# Ratchet load binder for transport chain

## Who needs it
Drivers who tie machinery and steel to open trucks and trailers with chain. They need a binder that tightens a hooked chain by pumping a ratchet handle, and lets it go under control. It is not for lifting.

## What it mates with
- 3/8 and 1/2 inch transport chain, of 10 and 13 mm wire. The 10 mm chain has a 30 mm pitch.
- It grabs any link at both ends, without tools.

## Loads
- Working load limit 40.9 kN (9,200 lb), the rating class that fleets use for this chain.
- No yielding at 1.5 times that load, and no break below 3 times.
- Every binder is proof loaded at twice the working load and must work afterwards.
- The handle and drive survive a 600 N pull at the handle's end.

## Use
- Take-up at least 180 mm, in no more than 25 turns.
- A 300 N pull at the handle's end gives at least 15 kN of chain tension.
- Tightens and loosens, gaining on handle swings of 45°. A free setting lets the driver spin it by hand.
- Direction changed with a gloved thumb, 40 N at most.
- Holds tension with the hand off the handle, and on the road.
- Spinning it open by hand must not take it apart.

## Size and mass
- At most 700 mm between chain seats when closed.
- Handle reach at most 400 mm from its turning axis.
- At most 6.5 kg.
- A fixing for a rating tag.

## Environment
Rain, road salt, mud and grit, with only occasional grease.

## Volume and maker
30,000 a year. We are a rigging forge with machining, bending, welding, sheet metal, heat treatment and coating. Outside suppliers provide castings, mouldings, headed parts, springs, tube, bar and standard fasteners.

---

## What the brief comes down to

There are two separate load paths. The chain pulls from hook to hook with 40.9 kN: 61.4 kN without yielding, 81.8 kN at proof and 122.7 kN without breaking. The hand puts in torque: 600 N × 0.36 m = 216 N·m at worst. I keep the handle out of the chain's path.

## Turning a pull into tension

1. **Two opposed screws in one barrel.** The hooked chain stops both screws from turning, so each turn of the barrel draws both in. With a 5.08 mm pitch that is 10.16 mm a turn. A single screw of that pitch needs 36 turns for 180 mm, and a swivel that carries the full load. A single screw with a 10.16 mm lead is quick enough, but its lead angle is 8°, too near a greased thread's friction angle of about 9°.

2. **1 inch, 5 threads an inch, ACME.** The lead angle is atan(5.08 / (π × 22.86)) = 4°, so the threads hold by themselves at rest. Tension at 300 N is 108 N·m / (22.86 mm × tan 13°) = about 20 kN. The smallest loaded section of the screw is its 19.4 mm relief: 40,900 / 296 mm² = 138 MPa. The flanks have 0.3 mm of play for coating and grit.

3. **A barrel 234 mm long.** Eighteen turns give 183 mm. Two more would add 0.13 kg and take the binder past 6.5 kg. Each half holds 91.4 mm of travel, 6.5 mm for a stop pin and 19.1 mm of nut. At least 15.6 mm of full thread stays engaged, with about 80 MPa of shear at working load.

## A barrel that is wide inside and narrow at its mouths

4. **A tube with two welded ends.** The stop pins need a 27 mm bore behind nuts of 20.3 mm. Cut from one bar, that is a long undercut reached only through the threads. Even at 27 mm throughout, the middle would weigh 0.4 kg more. Swaging a tube would do it, but is not among our trades. So a 42.4 × 4 tube is skimmed to 41.7 mm and takes a cold-formed, threaded end on each side. All three are of 23MnB4 or a like boron steel, which forms cold, welds and hardens. Stress at working load is 94 MPa in the tube (436 mm²) and 145 MPa in the 33 mm necks (283 mm²). The welds lie 36 mm from the threads.

5. **Stops inside.** A pin across each screw's tip meets its nut when the binder is fully open. Closing ends when the two tips meet.

## One thumb, three settings

6. **A 12-tooth wheel** gives 30° steps and leaves 15° of a 45° swing for lash. It is 68 mm across, with parallel-sided teeth 5.2 mm wide. At 216 N·m a tooth takes about 7 kN, or 67 MPa of shear over 5.2 × 20 mm.

7. **One pawl with two noses.** Two separate pawls would need two springs and two controls. This one rocks 27° each way, and the tooth's push passes beside its pivot so that it draws the nose in. In neutral both noses clear the teeth by more than 9 mm. The idle nose stands about 13 mm out of the handle, where a thumb finds it.

8. **A sprung plunger on the pawl's tail** holds all three settings. The spring has 1 mm wire and 8 coils, about 1.1 N/mm; squeezed 9.4 mm, it presses with 10 N. With 7 coils it would press with 12 N, and a bone-dry pawl would ask 42 N of the thumb.

9. **The wheel on a knurl.** At the barrel's surface 216 N·m becomes 10.3 kN. Two pins alone would carry it at 260 MPa of shear and work in their holes at each reversal. Instead, the barrel's hard, straight knurl cuts splines into the wheel's softer bore. Two shouldered pins back it up. They also plug the holes through which the stop pins go in.

## The handle

10. **A forged C45 handle, 360 mm from axis to tip.** Two closed cheeks ride on the barrel and straddle the wheel. Panels sunk in both sides of the grip leave a 4 mm web and save about 0.2 kg. The stress is highest where they reach full width, 156 mm out: 600 N × 204 mm = 122 N·m, or about 95 MPa. The waist, 115 mm out, sees about 80 MPa, with the plunger's bore allowed for.

## Joining screw, link and hook

11. **Closed links of 18 mm bar.** A bolted shackle would add a pin that can work loose or get lost. Each link is bent through a forged screw eye and a forged hook eye, then closed by one weld. It is 54 mm long inside, like a link of 18 mm lifting chain; 8 mm more would add 0.06 kg to the pair. Screw, link and hook are all 42CrMo4, because they are hardened together.

12. **Grab hooks with a 16 mm slot.** It takes 13 mm wire edgewise, and the next link bears on the hook's side. The faces slope and carry wide bevels, so that the short 10 mm chain also reaches the seat.

## Making it

At 30,000 a year, forging, heading and casting tools pay.

- **Barrel:** tube turned, knurled and cross drilled; ends cold formed and threaded, one of each hand. Welded, hardened and powder coated as one, with threads and knurl masked.
- **Wheel and pawl:** investment cast in 42CrMo4, then drilled; the wheel is also bored. The wheel's teeth are hardened and its bore stays soft.
- **Handle:** drop forged flat with 6° of draft; cheeks bored in line, fork milled.
- **Screws and hooks:** drop forged and pierced; the screws are then turned, threaded and cross drilled.
- **Links:** bent soft, preheated and flash butt welded on a straight side, where electrodes reach. Each end set is then hardened, tempered to 38 HRC, zinc plated and baked.
- **Pawl pin, plunger, wheel pins:** cold headed.
- **Spring:** coiled from stainless wire.
- **Bought:** M5 × 25 threaded pins to ISO 4026 with a nylon patch, as stops; a 6 × 10 grooved pin to ISO 8746 for the rating tag.

## Assembly

1. Make up the two end sets. Screw each barrel end along a gauge screw pegged through its pin hole, so that its thread is timed, then tack and weld it.
2. Put spring, greased plunger and pawl into the handle. Rivet the pawl pin and drive in the tag's pin.
3. Hold the wheel between the cheeks and press the barrel through all three, in a jig that lines up the pin holes. The cheeks are closed, so the wheel must lie between them before the barrel goes in.
4. Grease the screws and run them fully in.
5. Screw a stop pin through each open hole until it stands out 3 mm at both ends.
6. Drive in the wheel pins in wet paint.
7. Try all three settings, then proof load at 81.8 kN.

## Check against the brief

| Target | Verdict |
|---|---|
| Grabs any link of 10 and 13 mm chain, without tools | To be tested; the 10 mm chain has an estimated 0.4 mm a side |
| 1.5 × working load without yielding | To be tested; the hook's throat is tightest, at an estimated 1,010 MPa against a yield of about 1,070 |
| No break below 122.7 kN | To be tested |
| Works after proof load | To be tested; the throat's inner fibre yields locally |
| 600 N on the handle | Met by calculation while tightening: about 95 MPa in the grip, where even normalised C45 yields at about 300, and 67 MPa of shear in a tooth, where even soft 42CrMo4 takes over 200. **Missed at the open stop**, where a stop pin shears first |
| Take-up 180 mm in 25 turns | Met: 183 mm in 18 |
| 15 kN from 300 N | Met by calculation with greased threads: about 20 kN. To be tested dry: thread friction above about 0.23 would miss |
| Gains on 45° swings, both ways, with a free setting | Met: 30° steps |
| Thumb force 40 N | To be tested; an estimated 6 N greased and 42 × 7/8 = 37 N bone dry. The dry friction is a guess and the eighth coil holds the pawl less firmly, so the test must cover a bone-dry push as well as the hold |
| Holds tension | Met at rest by the 4° thread, against a greased friction angle of about 9°. On the road, to be tested, with the pawl at "tighten" and the handle tied to the chain |
| Not spun apart by hand | Met by the stop pins: shearing one takes at least an estimated 100 N × 0.36 m = 36 N·m, several times what a hand can twist on the barrel |
| 700 mm between seats | Met: 596 mm |
| Handle reach 400 mm | Met: 360 mm |
| 6.5 kg | Not shown yet: end sets 3.72 + barrel and wheel 1.03 + handle and pawl 1.68 = 6.43 kg, which leaves 0.07 kg, or 1%, for coating, grease and the forgings' tolerances. The heaviest case must be worked out before release, and the handle lightened if that passes 6.5 kg |
| Tag fixing | Met: a 6 mm grooved pin, 340 mm out on the handle |
| Weather and grit | To be tested; outer faces are coated, the barrel's bare threads greased, and the fits loose |

I accept these weak spots, except the first:

- Forcing the open stop with the handle shears a stop pin, at an estimated 100 to 200 N. The screw can then be wound out of the barrel with the chain still tight, so the stop must be made to hold at 600 N before release.
- While the chain is slack there is little thread friction, so the driver must steady the barrel on the return stroke.
- The handle has 0.8 mm of play on the barrel, which mud and grit need.
- Only 4.5 mm of metal lies between each wheel pin's hole and the hub's face.

That stronger stop still has to be worked out, and the model doesn't have it. The thread wedges the pin against the nut, so a thicker pin also needs a broader face there and larger holes through tube and wheel. Shoulders that meet sideways would not wedge, but they have less than one pitch to engage in.

design.py (build123d, millimetres) builds the pieces and their assembly, and ends with product, the parts list, where each made piece names the folder of its shop programs. Its other words: bodies: what moves as one, the first standing still; joins: how the copies of a body hold; joints: a tree, each at 0 in the pose drawn; after: joints that move first; holds_by: the pair that keeps a setting, or hand, or load; stops: copies that meet at the end of a range; followers: pushed along until they touch; springs: their two ends; order: each copy with the way it comes from, and how far; show: about six seconds of the product at work; stands: false if it is held, hung or bolted down; set: formed after fitting; slack: loose by nature, but captive; carries: the load of its use; yearly: how many are made in a year; spec: the ratings, loads, sizes and flows of such a product; lead: screwed in along its way.

FILE: design.py
"""Ratchet load binder for 3/8 to 1/2 inch chain: 40.9 kN working load, 183 mm take-up."""
from functools import cache
from math import acos, atan2, cos, degrees, hypot, pi, radians, sin, tan

from build123d import *


DRAFT = 6
DRILL_POINT = 118

# Thread: 1"-5 ACME with the form of ASME B1.5, right hand on the right and left hand on the left.
# 300 N on the handle pulls about 20 kN. At rest the lead angle of 4 degrees holds the load;
# on the road the pawl, left at tighten, locks the barrel to the handle, which is tied to the chain.
MAJOR, PITCH, THREAD_ANGLE = 25.4, 5.08, 29
MINOR, PITCH_D = MAJOR - PITCH, MAJOR - PITCH / 2
SCREW_ROOT, NUT_ROOT = MINOR - 0.5, MAJOR + 0.5
ROOT_FLAT = 1.9  # leaves 0.3 of end play for quench, zinc and grit: a little looser than class 2G
TAKE_UP = 182.88  # 18 turns
LEAD_IN = 1.5  # chamfer where each thread starts

# Eye screw, from its tip
TIP_D, TIP_L = 19, 7  # the two plain tips meet in the barrel's middle when it is closed
STOP_AT, STOP_D, STOP_L = 4, 5, 25  # ISO 4026 threaded pin across the tip; it meets the nut at full take-up
STOP_PITCH, STOP_SOCKET, STOP_SOCKET_L, STOP_POINT = 0.8, 2.5, 3, 0.6
NECK_AT, NECK_D = 124, 26
RELIEF_W, RELIEF_D, RELIEF_R = 4.5, 19.4, 1.5  # in place of a run-out
RELIEF_AT = NECK_AT - RELIEF_W
EYE_AT, EYE_R, EYE_BAR, EYE_BLEND = 165, 22, 19, 8
SCREW_GROOVE = -PITCH, 24 * PITCH  # from clear of the tip into the relief

# Barrel, from its middle. Its narrowed ends are butt welded to the tube and dressed flush, in place of swaging
BARREL_L, BARREL_D, END_D, END_BREAK = 234, 41.7, 33, 0.8
SEAM_AT, TAPER_FROM, TAPER_TO, TAPER_ROUND, TAPER_COVE = 62, 65, 90, 30, 100
TUBE_D, TUBE_WALL, ROOM_D = 42.4, 4, 27  # the tube as drawn, and the clearance bore behind each nut
TUBE_BORE = TUBE_D - 2 * TUBE_WALL
NUT_AT = TAKE_UP / 2 + STOP_AT + STOP_D / 2
NUT_GROOVE = 18.5 * PITCH, 24.5 * PITCH  # half a pitch off the screw's

# Ratchet wheel. The barrel's hard, straight-knurled seat cuts splines into its bore, and these carry the torque.
TEETH, WHEEL_D, WHEEL_ROOT, WHEEL_W = 12, 68, 57, 20
TOOTH_W, ROOT_R, TIP_R = 5.2, 2.6, 0.8  # parallel flanks draw either nose in under load
HUB_D, HUB_W = 53, 23
WHEEL_BORE, CHEEK_BORE = 42, 42.5  # the wheel passes over the barrel's coat, the cheeks over the knurl
KNURL_FIT = 0.08  # tight before knurling, which adds about 0.25
SEAT_D, SEAT_LEAD = WHEEL_BORE + KNURL_FIT, 0.5
# Two solid, shouldered pins lock the wheel on its seat and plug the holes that the stop pins go in by.
KEY_D, KEY_L, KEY_TIP_D, KEY_TIP_L, KEY_EDGE = 6, 7, 5, 3.5, 0.2
KEY_HEAD_D, ACCESS_D = KEY_D + KNURL_FIT, 5.3

# Handle, from the barrel's axis
HANDLE_L, HEAD_R, BOSS_D, BOSS_W, EDGE_R = 360, 34, 56, 51, 2
FORK_W, FORK_GAP, FORK_ROOT, FORK_R = 43, 24, 75, 5.2  # root radius
SHANK_W, GRIP_W = 21, 16
SHOULDER_FROM, SHOULDER_TO, SHOULDER_R = 83, 98, 10
STEP_FROM, STEP_TO, STEP_R = 135, 140, 4
WAIST_AT, WAIST_W, WAIST_R, END_W, END_R = 115, 25, 100, 28, 6
PANEL_FROM, PANEL_TO, PANEL_W, PANEL_R, PANEL_DRAFT, WEB = 148, 328, 16, 3, 10, 4  # sunk both sides of the grip
TAG_AT, TAG_D, TAG_L, TAG_HEAD, TAG_HEAD_H = 340, 6, 10, 10.8, 3.6  # ISO 8746 grooved pin for a rating tag
TAG_HOLE_L = TAG_L + 1

# Pawl and its pin. The outline runs round circles (x, y, radius); a negative radius is hollow.
PIVOT_AT, PAWL_HUB_D, PIN_HEAD, PIN_HEAD_H, PIN_EDGE = 54, 18, 13, 2.5, 0.5
PIN_D, PIVOT_HOLE, PIVOT_SINK, PAWL_HOLE = 9.9, 10, 11, 10.2
ROCK, PAWL_LIFT = 27, 10.5  # degrees each way from neutral, and back to climb a tooth
PAWL_SIDE = [(16.2, 1.6, 1),  # lobe of the tail
             (4.1, -10.4, 18),  # flank, which meets the plunger at 28 degrees over the whole lift
             (15.7, 12.6, -7.5),  # room for the plunger
             (-11, 8, 19.5),  # back
             (-12.5, 29.4, 2.7),  # heel of the nose
             (-17.1, 28.1, 2.7),  # toe of the nose
             (-25.8, 12, -15)]  # underside, which the teeth lift
PAWL_NOTCH = (19.9, 0, -3)  # holds neutral

# Detent: the plunger presses with 10 to 14 N and keeps either nose in the wheel, or both out of it
SOCKET_D, SOCKET_TO = 12, 120
PLUNGER_D, PLUNGER_L, PLUNGER_AT = 11.7, 32, 68.2
SPRING_D, SPRING_WIRE, SPRING_COILS, SPRING_FREE = 11, 1, 8, 29.5
SPRING_AT = PLUNGER_AT + PLUNGER_L
SPRING_L = SOCKET_TO + (SOCKET_D - SPRING_D) / 2 / tan(radians(DRILL_POINT / 2)) - SPRING_AT

# Link: one bar, closed through both eyes and butt welded halfway along its front side
LINK_L, LINK_BAR, LINK_R = 90, 18, 21  # bend radius
LINK_LEG = (LINK_L - LINK_BAR) / 2 - LINK_R
WELD_D, WELD_L, WELD_SEAM = 18.5, 16, 0.4  # the trimmed upset and the line round it; the length that it takes from the bar is left out
LINK_PLAY = 0.3

# Grab hook, from its eye. The outline runs round circles (x, y, radius, width of the bevel).
SLOT_W, SEAT = 16, (-20.5, -44)  # takes 3/8 to 1/2 inch NACM chain edgewise
HOOK = [(0, 0, 23, 4),  # eye
        (*SEAT, -SLOT_W / 2, 6.5),  # seat
        (-41, -19.5, 6, 3.5),  # tip
        (-13, -51.5, 36, 7.5),  # belly
        (21.5, -23, -8, 4)]  # waist
# Each face rises toward the belly and falls toward the tip, so the slot's walls pass between the links of 10 x 30 chain.
HOOK_T, HOOK_WEDGE, HOOK_TAPER = 20, 2.5, 3  # thickness at the eye, and both slopes
HOOK_BEVEL = [(0, 0), (0.27, 0.55), (1, 1)]  # shares of the bevel's width and of the half thickness
HOOK_HOLE, HOOK_FLARE = 20, 12
MARK_CENTRE, MARK_R, MARK_FROM, MARK_ARC = (-16, -48.5), 22, -114, 88  # sunk panel for the size mark
MARK_W, MARK_DEPTH, MARK_DRAFT = 13.5, 1.2, 30
DIMPLE_AT, DIMPLE_R, DIMPLE_DEPTH = (0.5, -29), 3, 0.8

BASE = (Align.CENTER, Align.CENTER, Align.MIN)
TOP = (Align.CENTER, Align.CENTER, Align.MAX)


def outline(circles):
    """The face inside arcs and their common tangents, anticlockwise round the circles."""
    def normal(a, b):
        dx, dy = b[0] - a[0], b[1] - a[1]
        return atan2(dy, dx) - acos((a[2] - b[2]) / hypot(dx, dy))

    def on(circle, angle):
        return circle[0] + circle[2] * cos(angle), circle[1] + circle[2] * sin(angle)

    edges = []
    for before, circle, after in zip(circles[-1:] + circles, circles, circles[1:] + circles):
        start, end, way = normal(before, circle), normal(circle, after), 1 if circle[2] > 0 else -1
        middle = start + way * (way * (end - start) % (2 * pi)) / 2
        edges.append(Edge.make_three_point_arc(on(circle, start), on(circle, middle), on(circle, end)))
        edges.append(Edge.make_line(on(circle, end), on(after, end)))
    return Face(Wire(edges))


def both_sides(middle, side):
    return [middle, *side, *[(x, -y, r) for x, y, r in reversed(side)]]


def thread_grooves(root, crest, start, end):
    """A right-hand ACME groove, turn by turn; its middle passes +x at z = start."""
    mouth = crest + (0.4 if crest > root else -0.4)
    wide = ROOT_FLAT + abs(mouth - root) * tan(radians(THREAD_ANGLE / 2))
    corners = [(root, -ROOT_FLAT), (mouth, -wide), (mouth, wide), (root, ROOT_FLAT)]
    section = Face(Wire.make_polygon([(d / 2, 0, w / 2) for d, w in corners]))
    turn = Solid.sweep(section, Edge.make_helix(PITCH, PITCH, PITCH_D / 2), is_frenet=True)
    return [Pos(Z=start + k * PITCH) * turn for k in range(round((end - start) / PITCH))]


def drill_point(d):
    return d / 2 / tan(radians(DRILL_POINT / 2))


def drilled(plane, d, depth):
    """A blind hole with the drill's point, along the plane's normal."""
    return Solid.make_cylinder(d / 2, depth, plane).fuse(Solid.make_cone(d / 2, 0, drill_point(d), plane.offset(depth)))


def pin_plane(side, radius=0):
    """Faces out along the right (1) or left (-1) stop pin and its wheel pin, one tooth gap each way from the back."""
    return Plane(Pos(Z=side * STOP_AT) * Rot(Z=90 - side * 360 / TEETH) * Rot(Y=90)).offset(radius)


def barrel_profile():
    """(radius, z) of the turned tube, from seam to seam."""
    half = [(BARREL_D / 2, SEAM_AT), (BARREL_D / 2, HUB_W / 2), (SEAT_D / 2, HUB_W / 2 - SEAT_LEAD)]
    return half + [(r, -z) for r, z in reversed(half)]


def make_barrel():
    with BuildPart() as barrel:
        with BuildSketch(Plane.XZ):
            Polygon((TUBE_BORE / 2, SEAM_AT), *barrel_profile(), (TUBE_BORE / 2, -SEAM_AT), align=None)
        revolve(axis=Axis.Z)
        with Locations(pin_plane(1), pin_plane(-1)):
            Cylinder(ACCESS_D / 2, BARREL_D, align=BASE, mode=Mode.SUBTRACT)
    return barrel.part


def end_section():
    with BuildSketch() as wall:
        Polygon((TUBE_BORE / 2, SEAM_AT), (BARREL_D / 2, SEAM_AT), (BARREL_D / 2, TAPER_FROM), (END_D / 2, TAPER_TO),
                (END_D / 2, BARREL_L / 2), (ROOM_D / 2, BARREL_L / 2), (MINOR / 2, BARREL_L / 2 - LEAD_IN),
                (MINOR / 2, NUT_AT), (ROOM_D / 2, NUT_AT), (ROOM_D / 2, TAPER_TO - TUBE_WALL), (TUBE_BORE / 2, TAPER_FROM), align=None)
        for at, radius in (TAPER_FROM, TAPER_ROUND), (TAPER_TO, TAPER_COVE):
            fillet(wall.vertices().filter_by_position(Axis.Y, at, at).sort_by(Axis.X)[-1], radius)
        chamfer(wall.vertices().group_by(Axis.Y)[-1].sort_by(Axis.X)[-1], END_BREAK)
    return wall.face()


@cache
def make_right_end():
    section = Plane.XZ * end_section()
    with BuildPart() as end:
        revolve(section, Axis.Z)
        add(thread_grooves(NUT_ROOT, MINOR, *NUT_GROOVE), mode=Mode.SUBTRACT)
    return end.part


def make_left_end():
    return mirror(make_right_end(), about=Plane.XZ)


def screw_eye():
    """The forged ring with its blended neck."""
    with BuildPart() as eye:
        with Locations((0, 0, NECK_AT)):
            Cylinder(NECK_D / 2, EYE_AT - EYE_R + EYE_BAR / 4 - NECK_AT, align=BASE)
        fillet(eye.edges().sort_by(Axis.Z)[-1], NECK_D / 2 - 1)
        with Locations((0, 0, EYE_AT)):
            Torus(EYE_R, EYE_BAR / 2, rotation=(90, 0, 90))
        fillet(eye.edges().filter_by(GeomType.BSPLINE), EYE_BLEND)
    return eye.part


def shank_profile():
    """(radius, z) of the turned shank, from its tip to the neck."""
    return [(TIP_D / 2, 0), (TIP_D / 2, TIP_L), (MAJOR / 2, TIP_L + LEAD_IN), (MAJOR / 2, NECK_AT)]


@cache
def threaded_screw():
    eye = screw_eye()
    with BuildPart() as screw:
        with BuildSketch(Plane.XZ):
            Polygon((0, 0), *shank_profile(), (0, NECK_AT), align=None)
            with Locations((MAJOR / 2, RELIEF_AT + RELIEF_W / 2)):
                RectangleRounded(MAJOR - RELIEF_D, RELIEF_W, RELIEF_R, mode=Mode.SUBTRACT)
        revolve(axis=Axis.Z)
        add(thread_grooves(SCREW_ROOT, MAJOR, *SCREW_GROOVE), mode=Mode.SUBTRACT)
        add(eye)
    return screw.part


def cross_drilled(threaded):
    with BuildPart() as screw:
        add(threaded)
        with Locations(pin_plane(1)):
            Cylinder(STOP_D / 2, STOP_L, mode=Mode.SUBTRACT)
    return screw.part


def make_right_screw():
    return cross_drilled(threaded_screw())


def make_left_screw():
    return cross_drilled(mirror(threaded_screw(), about=Plane.XZ))


def wheel_outline():
    with BuildSketch() as wheel:
        Circle(WHEEL_ROOT / 2)
        with PolarLocations(WHEEL_D / 4, TEETH, start_angle=180 / TEETH):
            Rectangle(WHEEL_D / 2, TOOTH_W)
        fillet(wheel.vertices().group_by(SortBy.DISTANCE)[0], ROOT_R)
        fillet(wheel.vertices().group_by(SortBy.DISTANCE)[-1], TIP_R)
    return wheel.face()


def make_wheel():
    teeth = wheel_outline()
    with BuildPart() as wheel:
        extrude(teeth, WHEEL_W / 2, both=True)
        Cylinder(HUB_D / 2, HUB_W)
        Hole(WHEEL_BORE / 2)
        with Locations(pin_plane(1), pin_plane(-1)):
            Cylinder(KEY_D / 2, WHEEL_D, align=BASE, mode=Mode.SUBTRACT)
    return wheel.part


def handle_forging():
    """The handle as it leaves the dies, which part on z = 0."""
    side = outline(both_sides((0, 0, HEAD_R), [(WAIST_AT, -WAIST_W / 2 - WAIST_R, -WAIST_R), (HANDLE_L - END_R, END_R - END_W / 2, END_R)]))
    with BuildPart() as forging:
        extrude(side, BOSS_W / 2, taper=DRAFT)
        with BuildSketch(Plane.XZ) as front:
            Polygon((-2 * HEAD_R, 0), (2 * HANDLE_L, 0), (2 * HANDLE_L, GRIP_W / 2), (STEP_TO, GRIP_W / 2), (STEP_FROM, SHANK_W / 2),
                    (SHOULDER_TO, SHANK_W / 2), (SHOULDER_FROM, FORK_W / 2), (-2 * HEAD_R, FORK_W / 2), align=None)
            fillet(front.vertices().filter_by_position(Axis.X, SHOULDER_FROM, SHOULDER_TO), SHOULDER_R)
            fillet(front.vertices().filter_by_position(Axis.X, STEP_FROM, STEP_TO), STEP_R)
        extrude(amount=2 * HEAD_R, both=True, mode=Mode.INTERSECT)
        tops = forging.faces().filter_by(lambda face: face.normal_at().Z > 0.5)
        rim = [edge for edge in tops.edges() if sum(edge in face.edges() for face in tops) == 1]
        fillet(rim, EDGE_R)
        with BuildSketch(Plane.XY.offset(FORK_W / 2)):
            Circle(BOSS_D / 2)
        extrude(amount=(BOSS_W - FORK_W) / 2, taper=DRAFT)
        fillet(forging.edges(Select.LAST).filter_by(GeomType.CIRCLE), EDGE_R)
        with BuildSketch(Plane.XY.offset(GRIP_W / 2)):
            with Locations(((PANEL_FROM + PANEL_TO) / 2, 0)):
                SlotOverall(PANEL_TO - PANEL_FROM, PANEL_W)
        extrude(amount=(WEB - GRIP_W) / 2, taper=PANEL_DRAFT, mode=Mode.SUBTRACT)
        fillet(forging.edges(Select.LAST).group_by(Axis.Z)[0], PANEL_R)
        mirror(about=Plane.XY)
    return forging.part


def make_handle():
    forging = handle_forging()
    with BuildPart() as handle:
        add(forging)
        with BuildSketch(Plane.XZ):
            RectangleRounded(2 * FORK_ROOT, FORK_GAP, FORK_R)
        extrude(amount=2 * HEAD_R, both=True, mode=Mode.SUBTRACT)
        Hole(CHEEK_BORE / 2)
        with Locations(Pos(PIVOT_AT, 0, -FORK_W / 2) * Rot(X=180)):
            CounterSinkHole(PIVOT_HOLE / 2, PIVOT_SINK / 2, counter_sink_angle=90)
        add(drilled(Plane.YZ, SOCKET_D, SOCKET_TO), mode=Mode.SUBTRACT)
        add(drilled(Plane((TAG_AT, 0, GRIP_W / 2), z_dir=(0, 0, -1)), TAG_D, TAG_HOLE_L), mode=Mode.SUBTRACT)
    return handle.part


def pawl_outline():
    return outline(both_sides(PAWL_NOTCH, PAWL_SIDE))


def pawl_casting():
    with BuildPart() as casting:
        extrude(pawl_outline(), WHEEL_W / 2, both=True)
        Cylinder(PAWL_HUB_D / 2, HUB_W)
    return casting.part


def make_pawl():
    with BuildPart() as pawl:
        add(pawl_casting())
        Hole(PAWL_HOLE / 2)
    return pawl.part


def make_pawl_pin():
    with BuildPart() as pin:
        with Locations((0, 0, FORK_W / 2)):
            Cylinder(PIN_HEAD / 2, PIN_HEAD_H, align=BASE)
        fillet(pin.edges().sort_by(Axis.Z)[-1], PIN_EDGE)
        mirror(about=Plane.XY)
        Cylinder(PIN_D / 2, FORK_W)
        fillet(pin.edges(Select.LAST).sort_by(Axis.Z)[0], PIN_EDGE)
    return pin.part


def make_plunger():
    with BuildPart() as plunger:
        with Locations((0, 0, PLUNGER_D / 2)):
            Sphere(PLUNGER_D / 2)
            Cylinder(PLUNGER_D / 2, PLUNGER_L - PLUNGER_D / 2, align=BASE)
        fillet(plunger.edges().sort_by(Axis.Z)[-1], PIN_EDGE)
    return plunger.part


def make_spring():
    with BuildPart() as spring:
        Cylinder(SPRING_D / 2, SPRING_L, align=BASE)
        Hole(SPRING_D / 2 - SPRING_WIRE)
    return spring.part


def make_wheel_pin():
    with BuildPart() as pin:
        Cylinder(KEY_HEAD_D / 2, KEY_L, align=BASE)
        Cylinder(KEY_TIP_D / 2, KEY_TIP_L, align=TOP)
        fillet(pin.edges().filter_by(GeomType.CIRCLE), KEY_EDGE)
    return pin.part


def make_stop_pin():
    with BuildPart() as pin:
        Cylinder(STOP_D / 2, STOP_L, align=TOP)
        chamfer(pin.edges().sort_by(Axis.Z)[0], STOP_POINT)
        with BuildSketch():
            RegularPolygon(STOP_SOCKET / 2, 6, major_radius=False)
        extrude(amount=-STOP_SOCKET_L, mode=Mode.SUBTRACT)
    return pin.part


def make_tag_rivet():
    with BuildPart() as rivet:
        dome = TAG_HEAD ** 2 / 8 / TAG_HEAD_H + TAG_HEAD_H / 2
        with Locations((0, 0, TAG_HEAD_H - dome)):
            Sphere(dome)
        split(bisect_by=Plane.XY)
        Cylinder(TAG_D / 2, TAG_L, align=TOP)
    return rivet.part


def make_link():
    with BuildPart() as link:
        with BuildLine(Plane.XZ):
            Line((-LINK_R, 0), (-LINK_R, LINK_LEG))
            CenterArc((0, LINK_LEG), LINK_R, 180, -180)
            Line((LINK_R, LINK_LEG), (LINK_R, WELD_L / 2))
        with BuildSketch():
            with Locations((-LINK_R, 0)):
                Circle(LINK_BAR / 2)
        sweep()
        with BuildSketch(Plane.XZ.shift_origin((LINK_R, 0, 0))):
            Polygon((0, 0), (LINK_BAR / 2, 0), (WELD_D / 2, WELD_SEAM / 2), (LINK_BAR / 2, WELD_L / 2), (0, WELD_L / 2), align=None)
        revolve(axis=Axis((LINK_R, 0, 0), (0, 0, 1)))
        mirror(about=Plane.XY)
    return link.part


def make_hook():
    def level(share):
        return Plane(Pos(Z=share * HOOK_T / 2) * Rot(-share * HOOK_WEDGE, -share * HOOK_TAPER, 0))

    with BuildPart() as hook:
        loft([level(up) * outline([(x, y, r - inset * bevel) for x, y, r, bevel in HOOK]) for inset, up in HOOK_BEVEL])
        with BuildSketch(level(1)):
            with BuildLine(mode=Mode.PRIVATE):
                arc = CenterArc(MARK_CENTRE, MARK_R, MARK_FROM, MARK_ARC)
            SlotArc(arc, MARK_W)
        extrude(amount=-MARK_DEPTH, taper=MARK_DRAFT, mode=Mode.SUBTRACT)
        with Locations(level(1).location * Pos(*DIMPLE_AT, DIMPLE_R - DIMPLE_DEPTH)):
            Sphere(DIMPLE_R, mode=Mode.SUBTRACT)
        mirror(about=Plane.XY)
        with BuildSketch(Plane.XZ):
            Rectangle(HOOK_HOLE / 2 + HOOK_FLARE, 2 * HOOK_FLARE - 1, align=(Align.MIN, Align.CENTER))
            with Locations((HOOK_HOLE / 2 + HOOK_FLARE, 0)):
                Circle(HOOK_FLARE, mode=Mode.SUBTRACT)
        revolve(axis=Axis.Z, mode=Mode.SUBTRACT)
    return hook.part


# The binder hangs with its barrel along x. In HUB, z runs along the barrel and x down the handle.
AXIS_Z = HANDLE_L
HUB = Pos(Z=AXIS_Z) * Rot(Y=90)
LINK_TOP = AXIS_Z - EYE_R + EYE_BAR / 2 + LINK_PLAY + LINK_BAR / 2
LINK_FOOT = LINK_TOP - LINK_L + LINK_BAR
LINK_Z = (LINK_TOP + LINK_FOOT) / 2
HOOK_Z = LINK_FOOT + LINK_BAR / 2 + LINK_PLAY - HOOK_HOLE / 2

if __name__ == "__main__":
    wheel_pin, stop_pin, link, hook = make_wheel_pin(), make_stop_pin(), make_link(), make_hook()
    assembly = Compound(children=[
        HUB * make_barrel(),  # Barrel-1
        HUB * Rot(X=180) * make_left_end(),  # Left barrel end-1
        HUB * make_right_end(),  # Right barrel end-1
        HUB * make_wheel(),  # Ratchet wheel-1
        *[HUB * pin_plane(side, SEAT_D / 2).location * wheel_pin for side in (-1, 1)],  # Wheel pin
        HUB * make_handle(),  # Handle-1
        HUB * Pos(TAG_AT, 0, GRIP_W / 2) * make_tag_rivet(),  # Tag rivet-1
        HUB * Pos(X=PIVOT_AT) * Rot(Z=ROCK) * make_pawl(),  # Pawl-1
        HUB * Pos(X=PIVOT_AT) * make_pawl_pin(),  # Pawl pin-1
        HUB * Pos(X=PLUNGER_AT) * Rot(Y=90) * make_plunger(),  # Plunger-1
        HUB * Pos(X=SPRING_AT) * Rot(Y=90) * make_spring(),  # Spring-1
        HUB * Rot(X=180) * make_left_screw(),  # Left eye screw-1
        HUB * make_right_screw(),  # Right eye screw-1
        *[HUB * pin_plane(side, STOP_L / 2).location * stop_pin for side in (-1, 1)],  # Stop pin
        *[Pos(x, 0, LINK_Z) * Rot(Z=-90) * link for x in (-EYE_AT, EYE_AT)],  # Link
        *[Pos(x, 0, HOOK_Z) * Rot(X=90) * hook for x in (-EYE_AT, EYE_AT)],  # Grab hook
    ])

ALONG, ACROSS, UP, DOWN = [1, 0, 0], [0, 1, 0], [0, 0, 1], [0, 0, -1]
CENTRE, WORKING_LOAD = [0, 0, AXIS_Z], 40900
OPEN = round(360 * TAKE_UP / 2 / PITCH)  # degrees to full take-up

IN_LINE = round(degrees(atan2(SEAT[0], -SEAT[1])))  # turns a hook's seat into the line of its link


def end_set(side, screw, link, hook):
    """The link's bar is bent shut through both eyes, preheated and flash welded; the set is then hardened, tempered and plated as one."""
    return {"group": f"{side} end", "steps": [{"put": [screw, hook]}, {"put": [link], "in_place": "wound"}]}


def pumping(start, strokes, teeth):
    """Working strokes turn the barrel; on each return the pawl climbs over the teeth."""
    step = 360 / TEETH
    for stroke in range(1, strokes + 1):
        out = start - stroke * teeth * step
        yield {"move": {"barrel": -out, "right screw": out}, "seconds": 0.5}
        for left in reversed(range(teeth)):
            yield {"move": {"handle": out + (left + 0.5) * step, "pawl": -PAWL_LIFT}, "seconds": 0.12, "steady": True}
            yield {"move": {"handle": out + left * step}, "seconds": 0.12, "steady": True}
            yield {"move": {"pawl": 0}, "seconds": 0.08}


RED, YELLOW_ZINC, ALLOY = "#5a1418 paint", "#ccb070 zinc steel", "alloy steel 42CrMo4"
BORON = "bolt steel 23MnB4"
product = {
    "name": "Ratchet load binder",
    "yearly": 30000,
    "pieces": {
        "Barrel": {"folder": "barrel", "material": BORON, "finish": RED},
        "Left barrel end": {"folder": "left_end", "material": BORON, "finish": RED},
        "Right barrel end": {"folder": "right_end", "material": BORON, "finish": RED},
        "Wheel pin": {"folder": "wheel_pin", "material": BORON, "finish": RED},
        "Ratchet wheel": {"folder": "wheel", "material": ALLOY, "finish": RED},
        "Handle": {"folder": "handle", "material": "steel C45", "finish": RED},
        "Pawl": {"folder": "pawl", "material": ALLOY, "finish": RED},
        "Pawl pin": {"folder": "pawl_pin", "material": "case-hardening steel 16MnCr5", "finish": RED, "set": True},
        "Plunger": {"folder": "plunger", "material": ALLOY, "finish": RED},
        "Spring": {"folder": "spring", "material": "stainless steel 304", "finish": "stainless steel"},
        "Left eye screw": {"folder": "left_screw", "material": ALLOY, "finish": YELLOW_ZINC},
        "Right eye screw": {"folder": "right_screw", "material": ALLOY, "finish": YELLOW_ZINC},
        "Link": {"folder": "link", "material": ALLOY, "finish": YELLOW_ZINC},  # the steel of its screw and hook, with which it shares one temper
        "Grab hook": {"folder": "hook", "material": ALLOY, "finish": YELLOW_ZINC},
        "Stop pin": {"bought": f"ISO4026 M{STOP_D}x{STOP_L}", "finish": "blackened steel"},  # thread lock: a nylon patch to DIN 267-28, which holds in grease
        "Tag rivet": {"bought": f"round-head grooved pin ISO 8746 {TAG_D}x{TAG_L}", "material": "steel", "finish": "zinc steel"},
    },
    "bodies": {
        "left screw": ["Left eye screw-1", "Stop pin-1"],
        "barrel": ["Barrel-1", "Left barrel end-1", "Right barrel end-1", "Ratchet wheel-1", "Wheel pin-1", "Wheel pin-2"],
        "right screw": ["Right eye screw-1", "Stop pin-2"],
        "handle": ["Handle-1", "Pawl pin-1", "Spring-1", "Tag rivet-1"],
        "pawl": ["Pawl-1"], "plunger": ["Plunger-1"],
        "left link": ["Link-1"], "left hook": ["Grab hook-1"],
        "right link": ["Link-2"], "right hook": ["Grab hook-2"],
    },
    "joins": [
        ["Left barrel end-1", "Barrel-1", "weld"], ["Right barrel end-1", "Barrel-1", "weld"],  # plasma welded right through the wall, turning between chucks
        ["Ratchet wheel-1", "Barrel-1", "press"],
        ["Wheel pin-1", "Ratchet wheel-1", "press"], ["Wheel pin-2", "Ratchet wheel-1", "press"],  # knurled, and driven home in wet paint, which seals them
        ["Tag rivet-1", "Handle-1", "press"],  # grips by the ridges of its grooves; drawn plain
        ["Pawl pin-1", "Handle-1", "stake"],
    ],
    "joints": [
        # The chain keeps both screws from turning, so these two greased threads run together; listed apart
        {"name": "barrel", "type": "screw", "on": "left screw", "moves": "barrel", "at": CENTRE, "axis": ALONG, "pitch": -PITCH, "range": [-OPEN, 0]},
        {"name": "right screw", "type": "screw", "on": "barrel", "moves": "right screw", "at": CENTRE, "axis": ALONG, "pitch": PITCH, "range": [0, OPEN]},
        # With a nose in the wheel the handle drives one way and clicks back the other; listed in neutral
        {"name": "handle", "type": "hinge", "on": "barrel", "moves": "handle", "at": CENTRE, "axis": ALONG, "after": {"pawl": -ROCK}, "holds_by": "hand"},
        {"name": "pawl", "type": "hinge", "on": "handle", "moves": "pawl", "at": [0, 0, AXIS_Z - PIVOT_AT], "axis": ALONG,
         "range": [-2 * ROCK, 0], "holds_by": ["Plunger-1", "Pawl-1"]},  # from loosen through neutral to tighten
        {"name": "plunger", "type": "slide", "on": "handle", "moves": "plunger", "at": [0, 0, AXIS_Z - PLUNGER_AT], "axis": DOWN, "range": [0, 3]},
        # Links and hooks swing every way in their eyes; one hinge each
        *[joint for side, x in (("left", -EYE_AT), ("right", EYE_AT)) for joint in (
            {"name": f"{side} link", "type": "hinge", "on": f"{side} screw", "moves": f"{side} link", "at": [x, 0, AXIS_Z], "axis": ACROSS, "slack": True},
            {"name": f"{side} hook", "type": "hinge", "on": f"{side} link", "moves": f"{side} hook", "at": [x, 0, HOOK_Z], "axis": ACROSS, "slack": True})],
    ],
    "stops": [
        *[{"joint": screw, "at": 0, "between": ["Left eye screw-1", "Right eye screw-1"]} for screw in ("barrel", "right screw")],
        {"joint": "barrel", "at": -OPEN, "between": ["Stop pin-1", "Left barrel end-1"]},
        {"joint": "right screw", "at": OPEN, "between": ["Stop pin-2", "Right barrel end-1"]},
        *[{"joint": "pawl", "at": at, "between": ["Pawl-1", "Ratchet wheel-1"]} for at in (0, -2 * ROCK)],
    ],
    "followers": [{"joint": "plunger", "between": ["Plunger-1", "Pawl-1"], "toward": -1}],
    "springs": [{"copy": "Spring-1", "from": ["plunger", [0, 0, AXIS_Z - SPRING_AT]], "to": ["handle", [0, 0, AXIS_Z - SPRING_AT - SPRING_L]]}],
    "order": [
        {"put": ["Handle-1"]},
        {"put": ["Spring-1"], "from": UP, "travel": SOCKET_TO + 2 * HEAD_R},  # plunger, pawl tail and pivot get a film of waterproof grease
        {"put": ["Plunger-1"], "from": UP, "travel": SOCKET_TO + HEAD_R},
        {"put": ["Pawl-1"], "from": UP, "travel": SOCKET_TO},
        {"put": ["Pawl pin-1"], "from": [-1, 0, 0], "travel": 2 * FORK_W},
        {"put": ["Tag rivet-1"], "from": ALONG, "travel": FORK_W},
        {"put": ["Ratchet wheel-1"], "from": UP, "travel": 2 * WHEEL_D},
        # Each end's thread is timed to its pin hole, or the stop pin can't go in. A cross-drilled gauge screw, which allows for the
        # weld's shrinkage, is pegged through that hole; the end is screwed along it until it butts on the tube, and is tacked there.
        {"group": "welded barrel", "steps": [
            {"put": ["Barrel-1"]},
            {"put": ["Left barrel end-1"], "from": [-1, 0, 0], "travel": END_D, "lead": -PITCH, "at": CENTRE},
            {"put": ["Right barrel end-1"], "from": ALONG, "travel": END_D, "lead": PITCH, "at": CENTRE}]},
        # The left boss stands on a ring anvil, so the wheel's hub bears on it straight through the solid cheek.
        {"put": ["@welded barrel"], "from": ALONG, "travel": BARREL_L},  # pressed to a stop, in a jig that lines up the pin holes
        end_set("left", "Left eye screw-1", "Link-1", "Grab hook-1"),
        {"put": ["@left end"], "from": [-1, 0, 0], "travel": NECK_AT, "lead": -PITCH, "at": CENTRE},  # both threads and the barrel's bore are greased first
        end_set("right", "Right eye screw-1", "Link-2", "Grab hook-2"),
        {"put": ["@right end"], "from": ALONG, "travel": NECK_AT, "lead": PITCH, "at": CENTRE},
        # A driver with a depth stop screws each stop pin in until it stands out equally at both ends.
        *[{"put": [f"{pin}-{copy}"], "from": list(Plane(HUB * pin_plane(side).location).z_dir), "travel": WHEEL_D}
          for copy, side in ((1, -1), (2, 1)) for pin in ("Stop pin", "Wheel pin")],
    ],  # Every binder is then proof loaded from hook to hook at twice its working load.
    "show": [
        {"move": {"left link": 90, "right link": -90, "left hook": IN_LINE, "right hook": IN_LINE, "pawl": -ROCK}, "seconds": 0.8},
        {"move": {"barrel": -OPEN, "right screw": OPEN, "handle": OPEN}, "seconds": 2},
        {"move": {"pawl": 0}, "seconds": 0.3},
        *pumping(OPEN, strokes=3, teeth=2),
    ],
    "carries": [{"on": ["Right eye screw-1"], "newtons": WORKING_LOAD, "way": ALONG}],
    "spec": {
        "size": [410, None, 395], "grams": 6430,
        "loads": [{"on": "Right eye screw-1", "newtons": WORKING_LOAD, "way": ALONG, "at": [EYE_AT + EYE_R, 0, AXIS_Z]},
                  {"on": "Grab hook-1", "newtons": WORKING_LOAD, "way": DOWN, "at": [SEAT[0] - EYE_AT, 0, HOOK_Z + SEAT[1] - SLOT_W / 2]},
                  {"joint": "handle", "newtons": 600}, {"joint": "barrel", "newton_metres": 215}],
    },
    "stands": False,
}
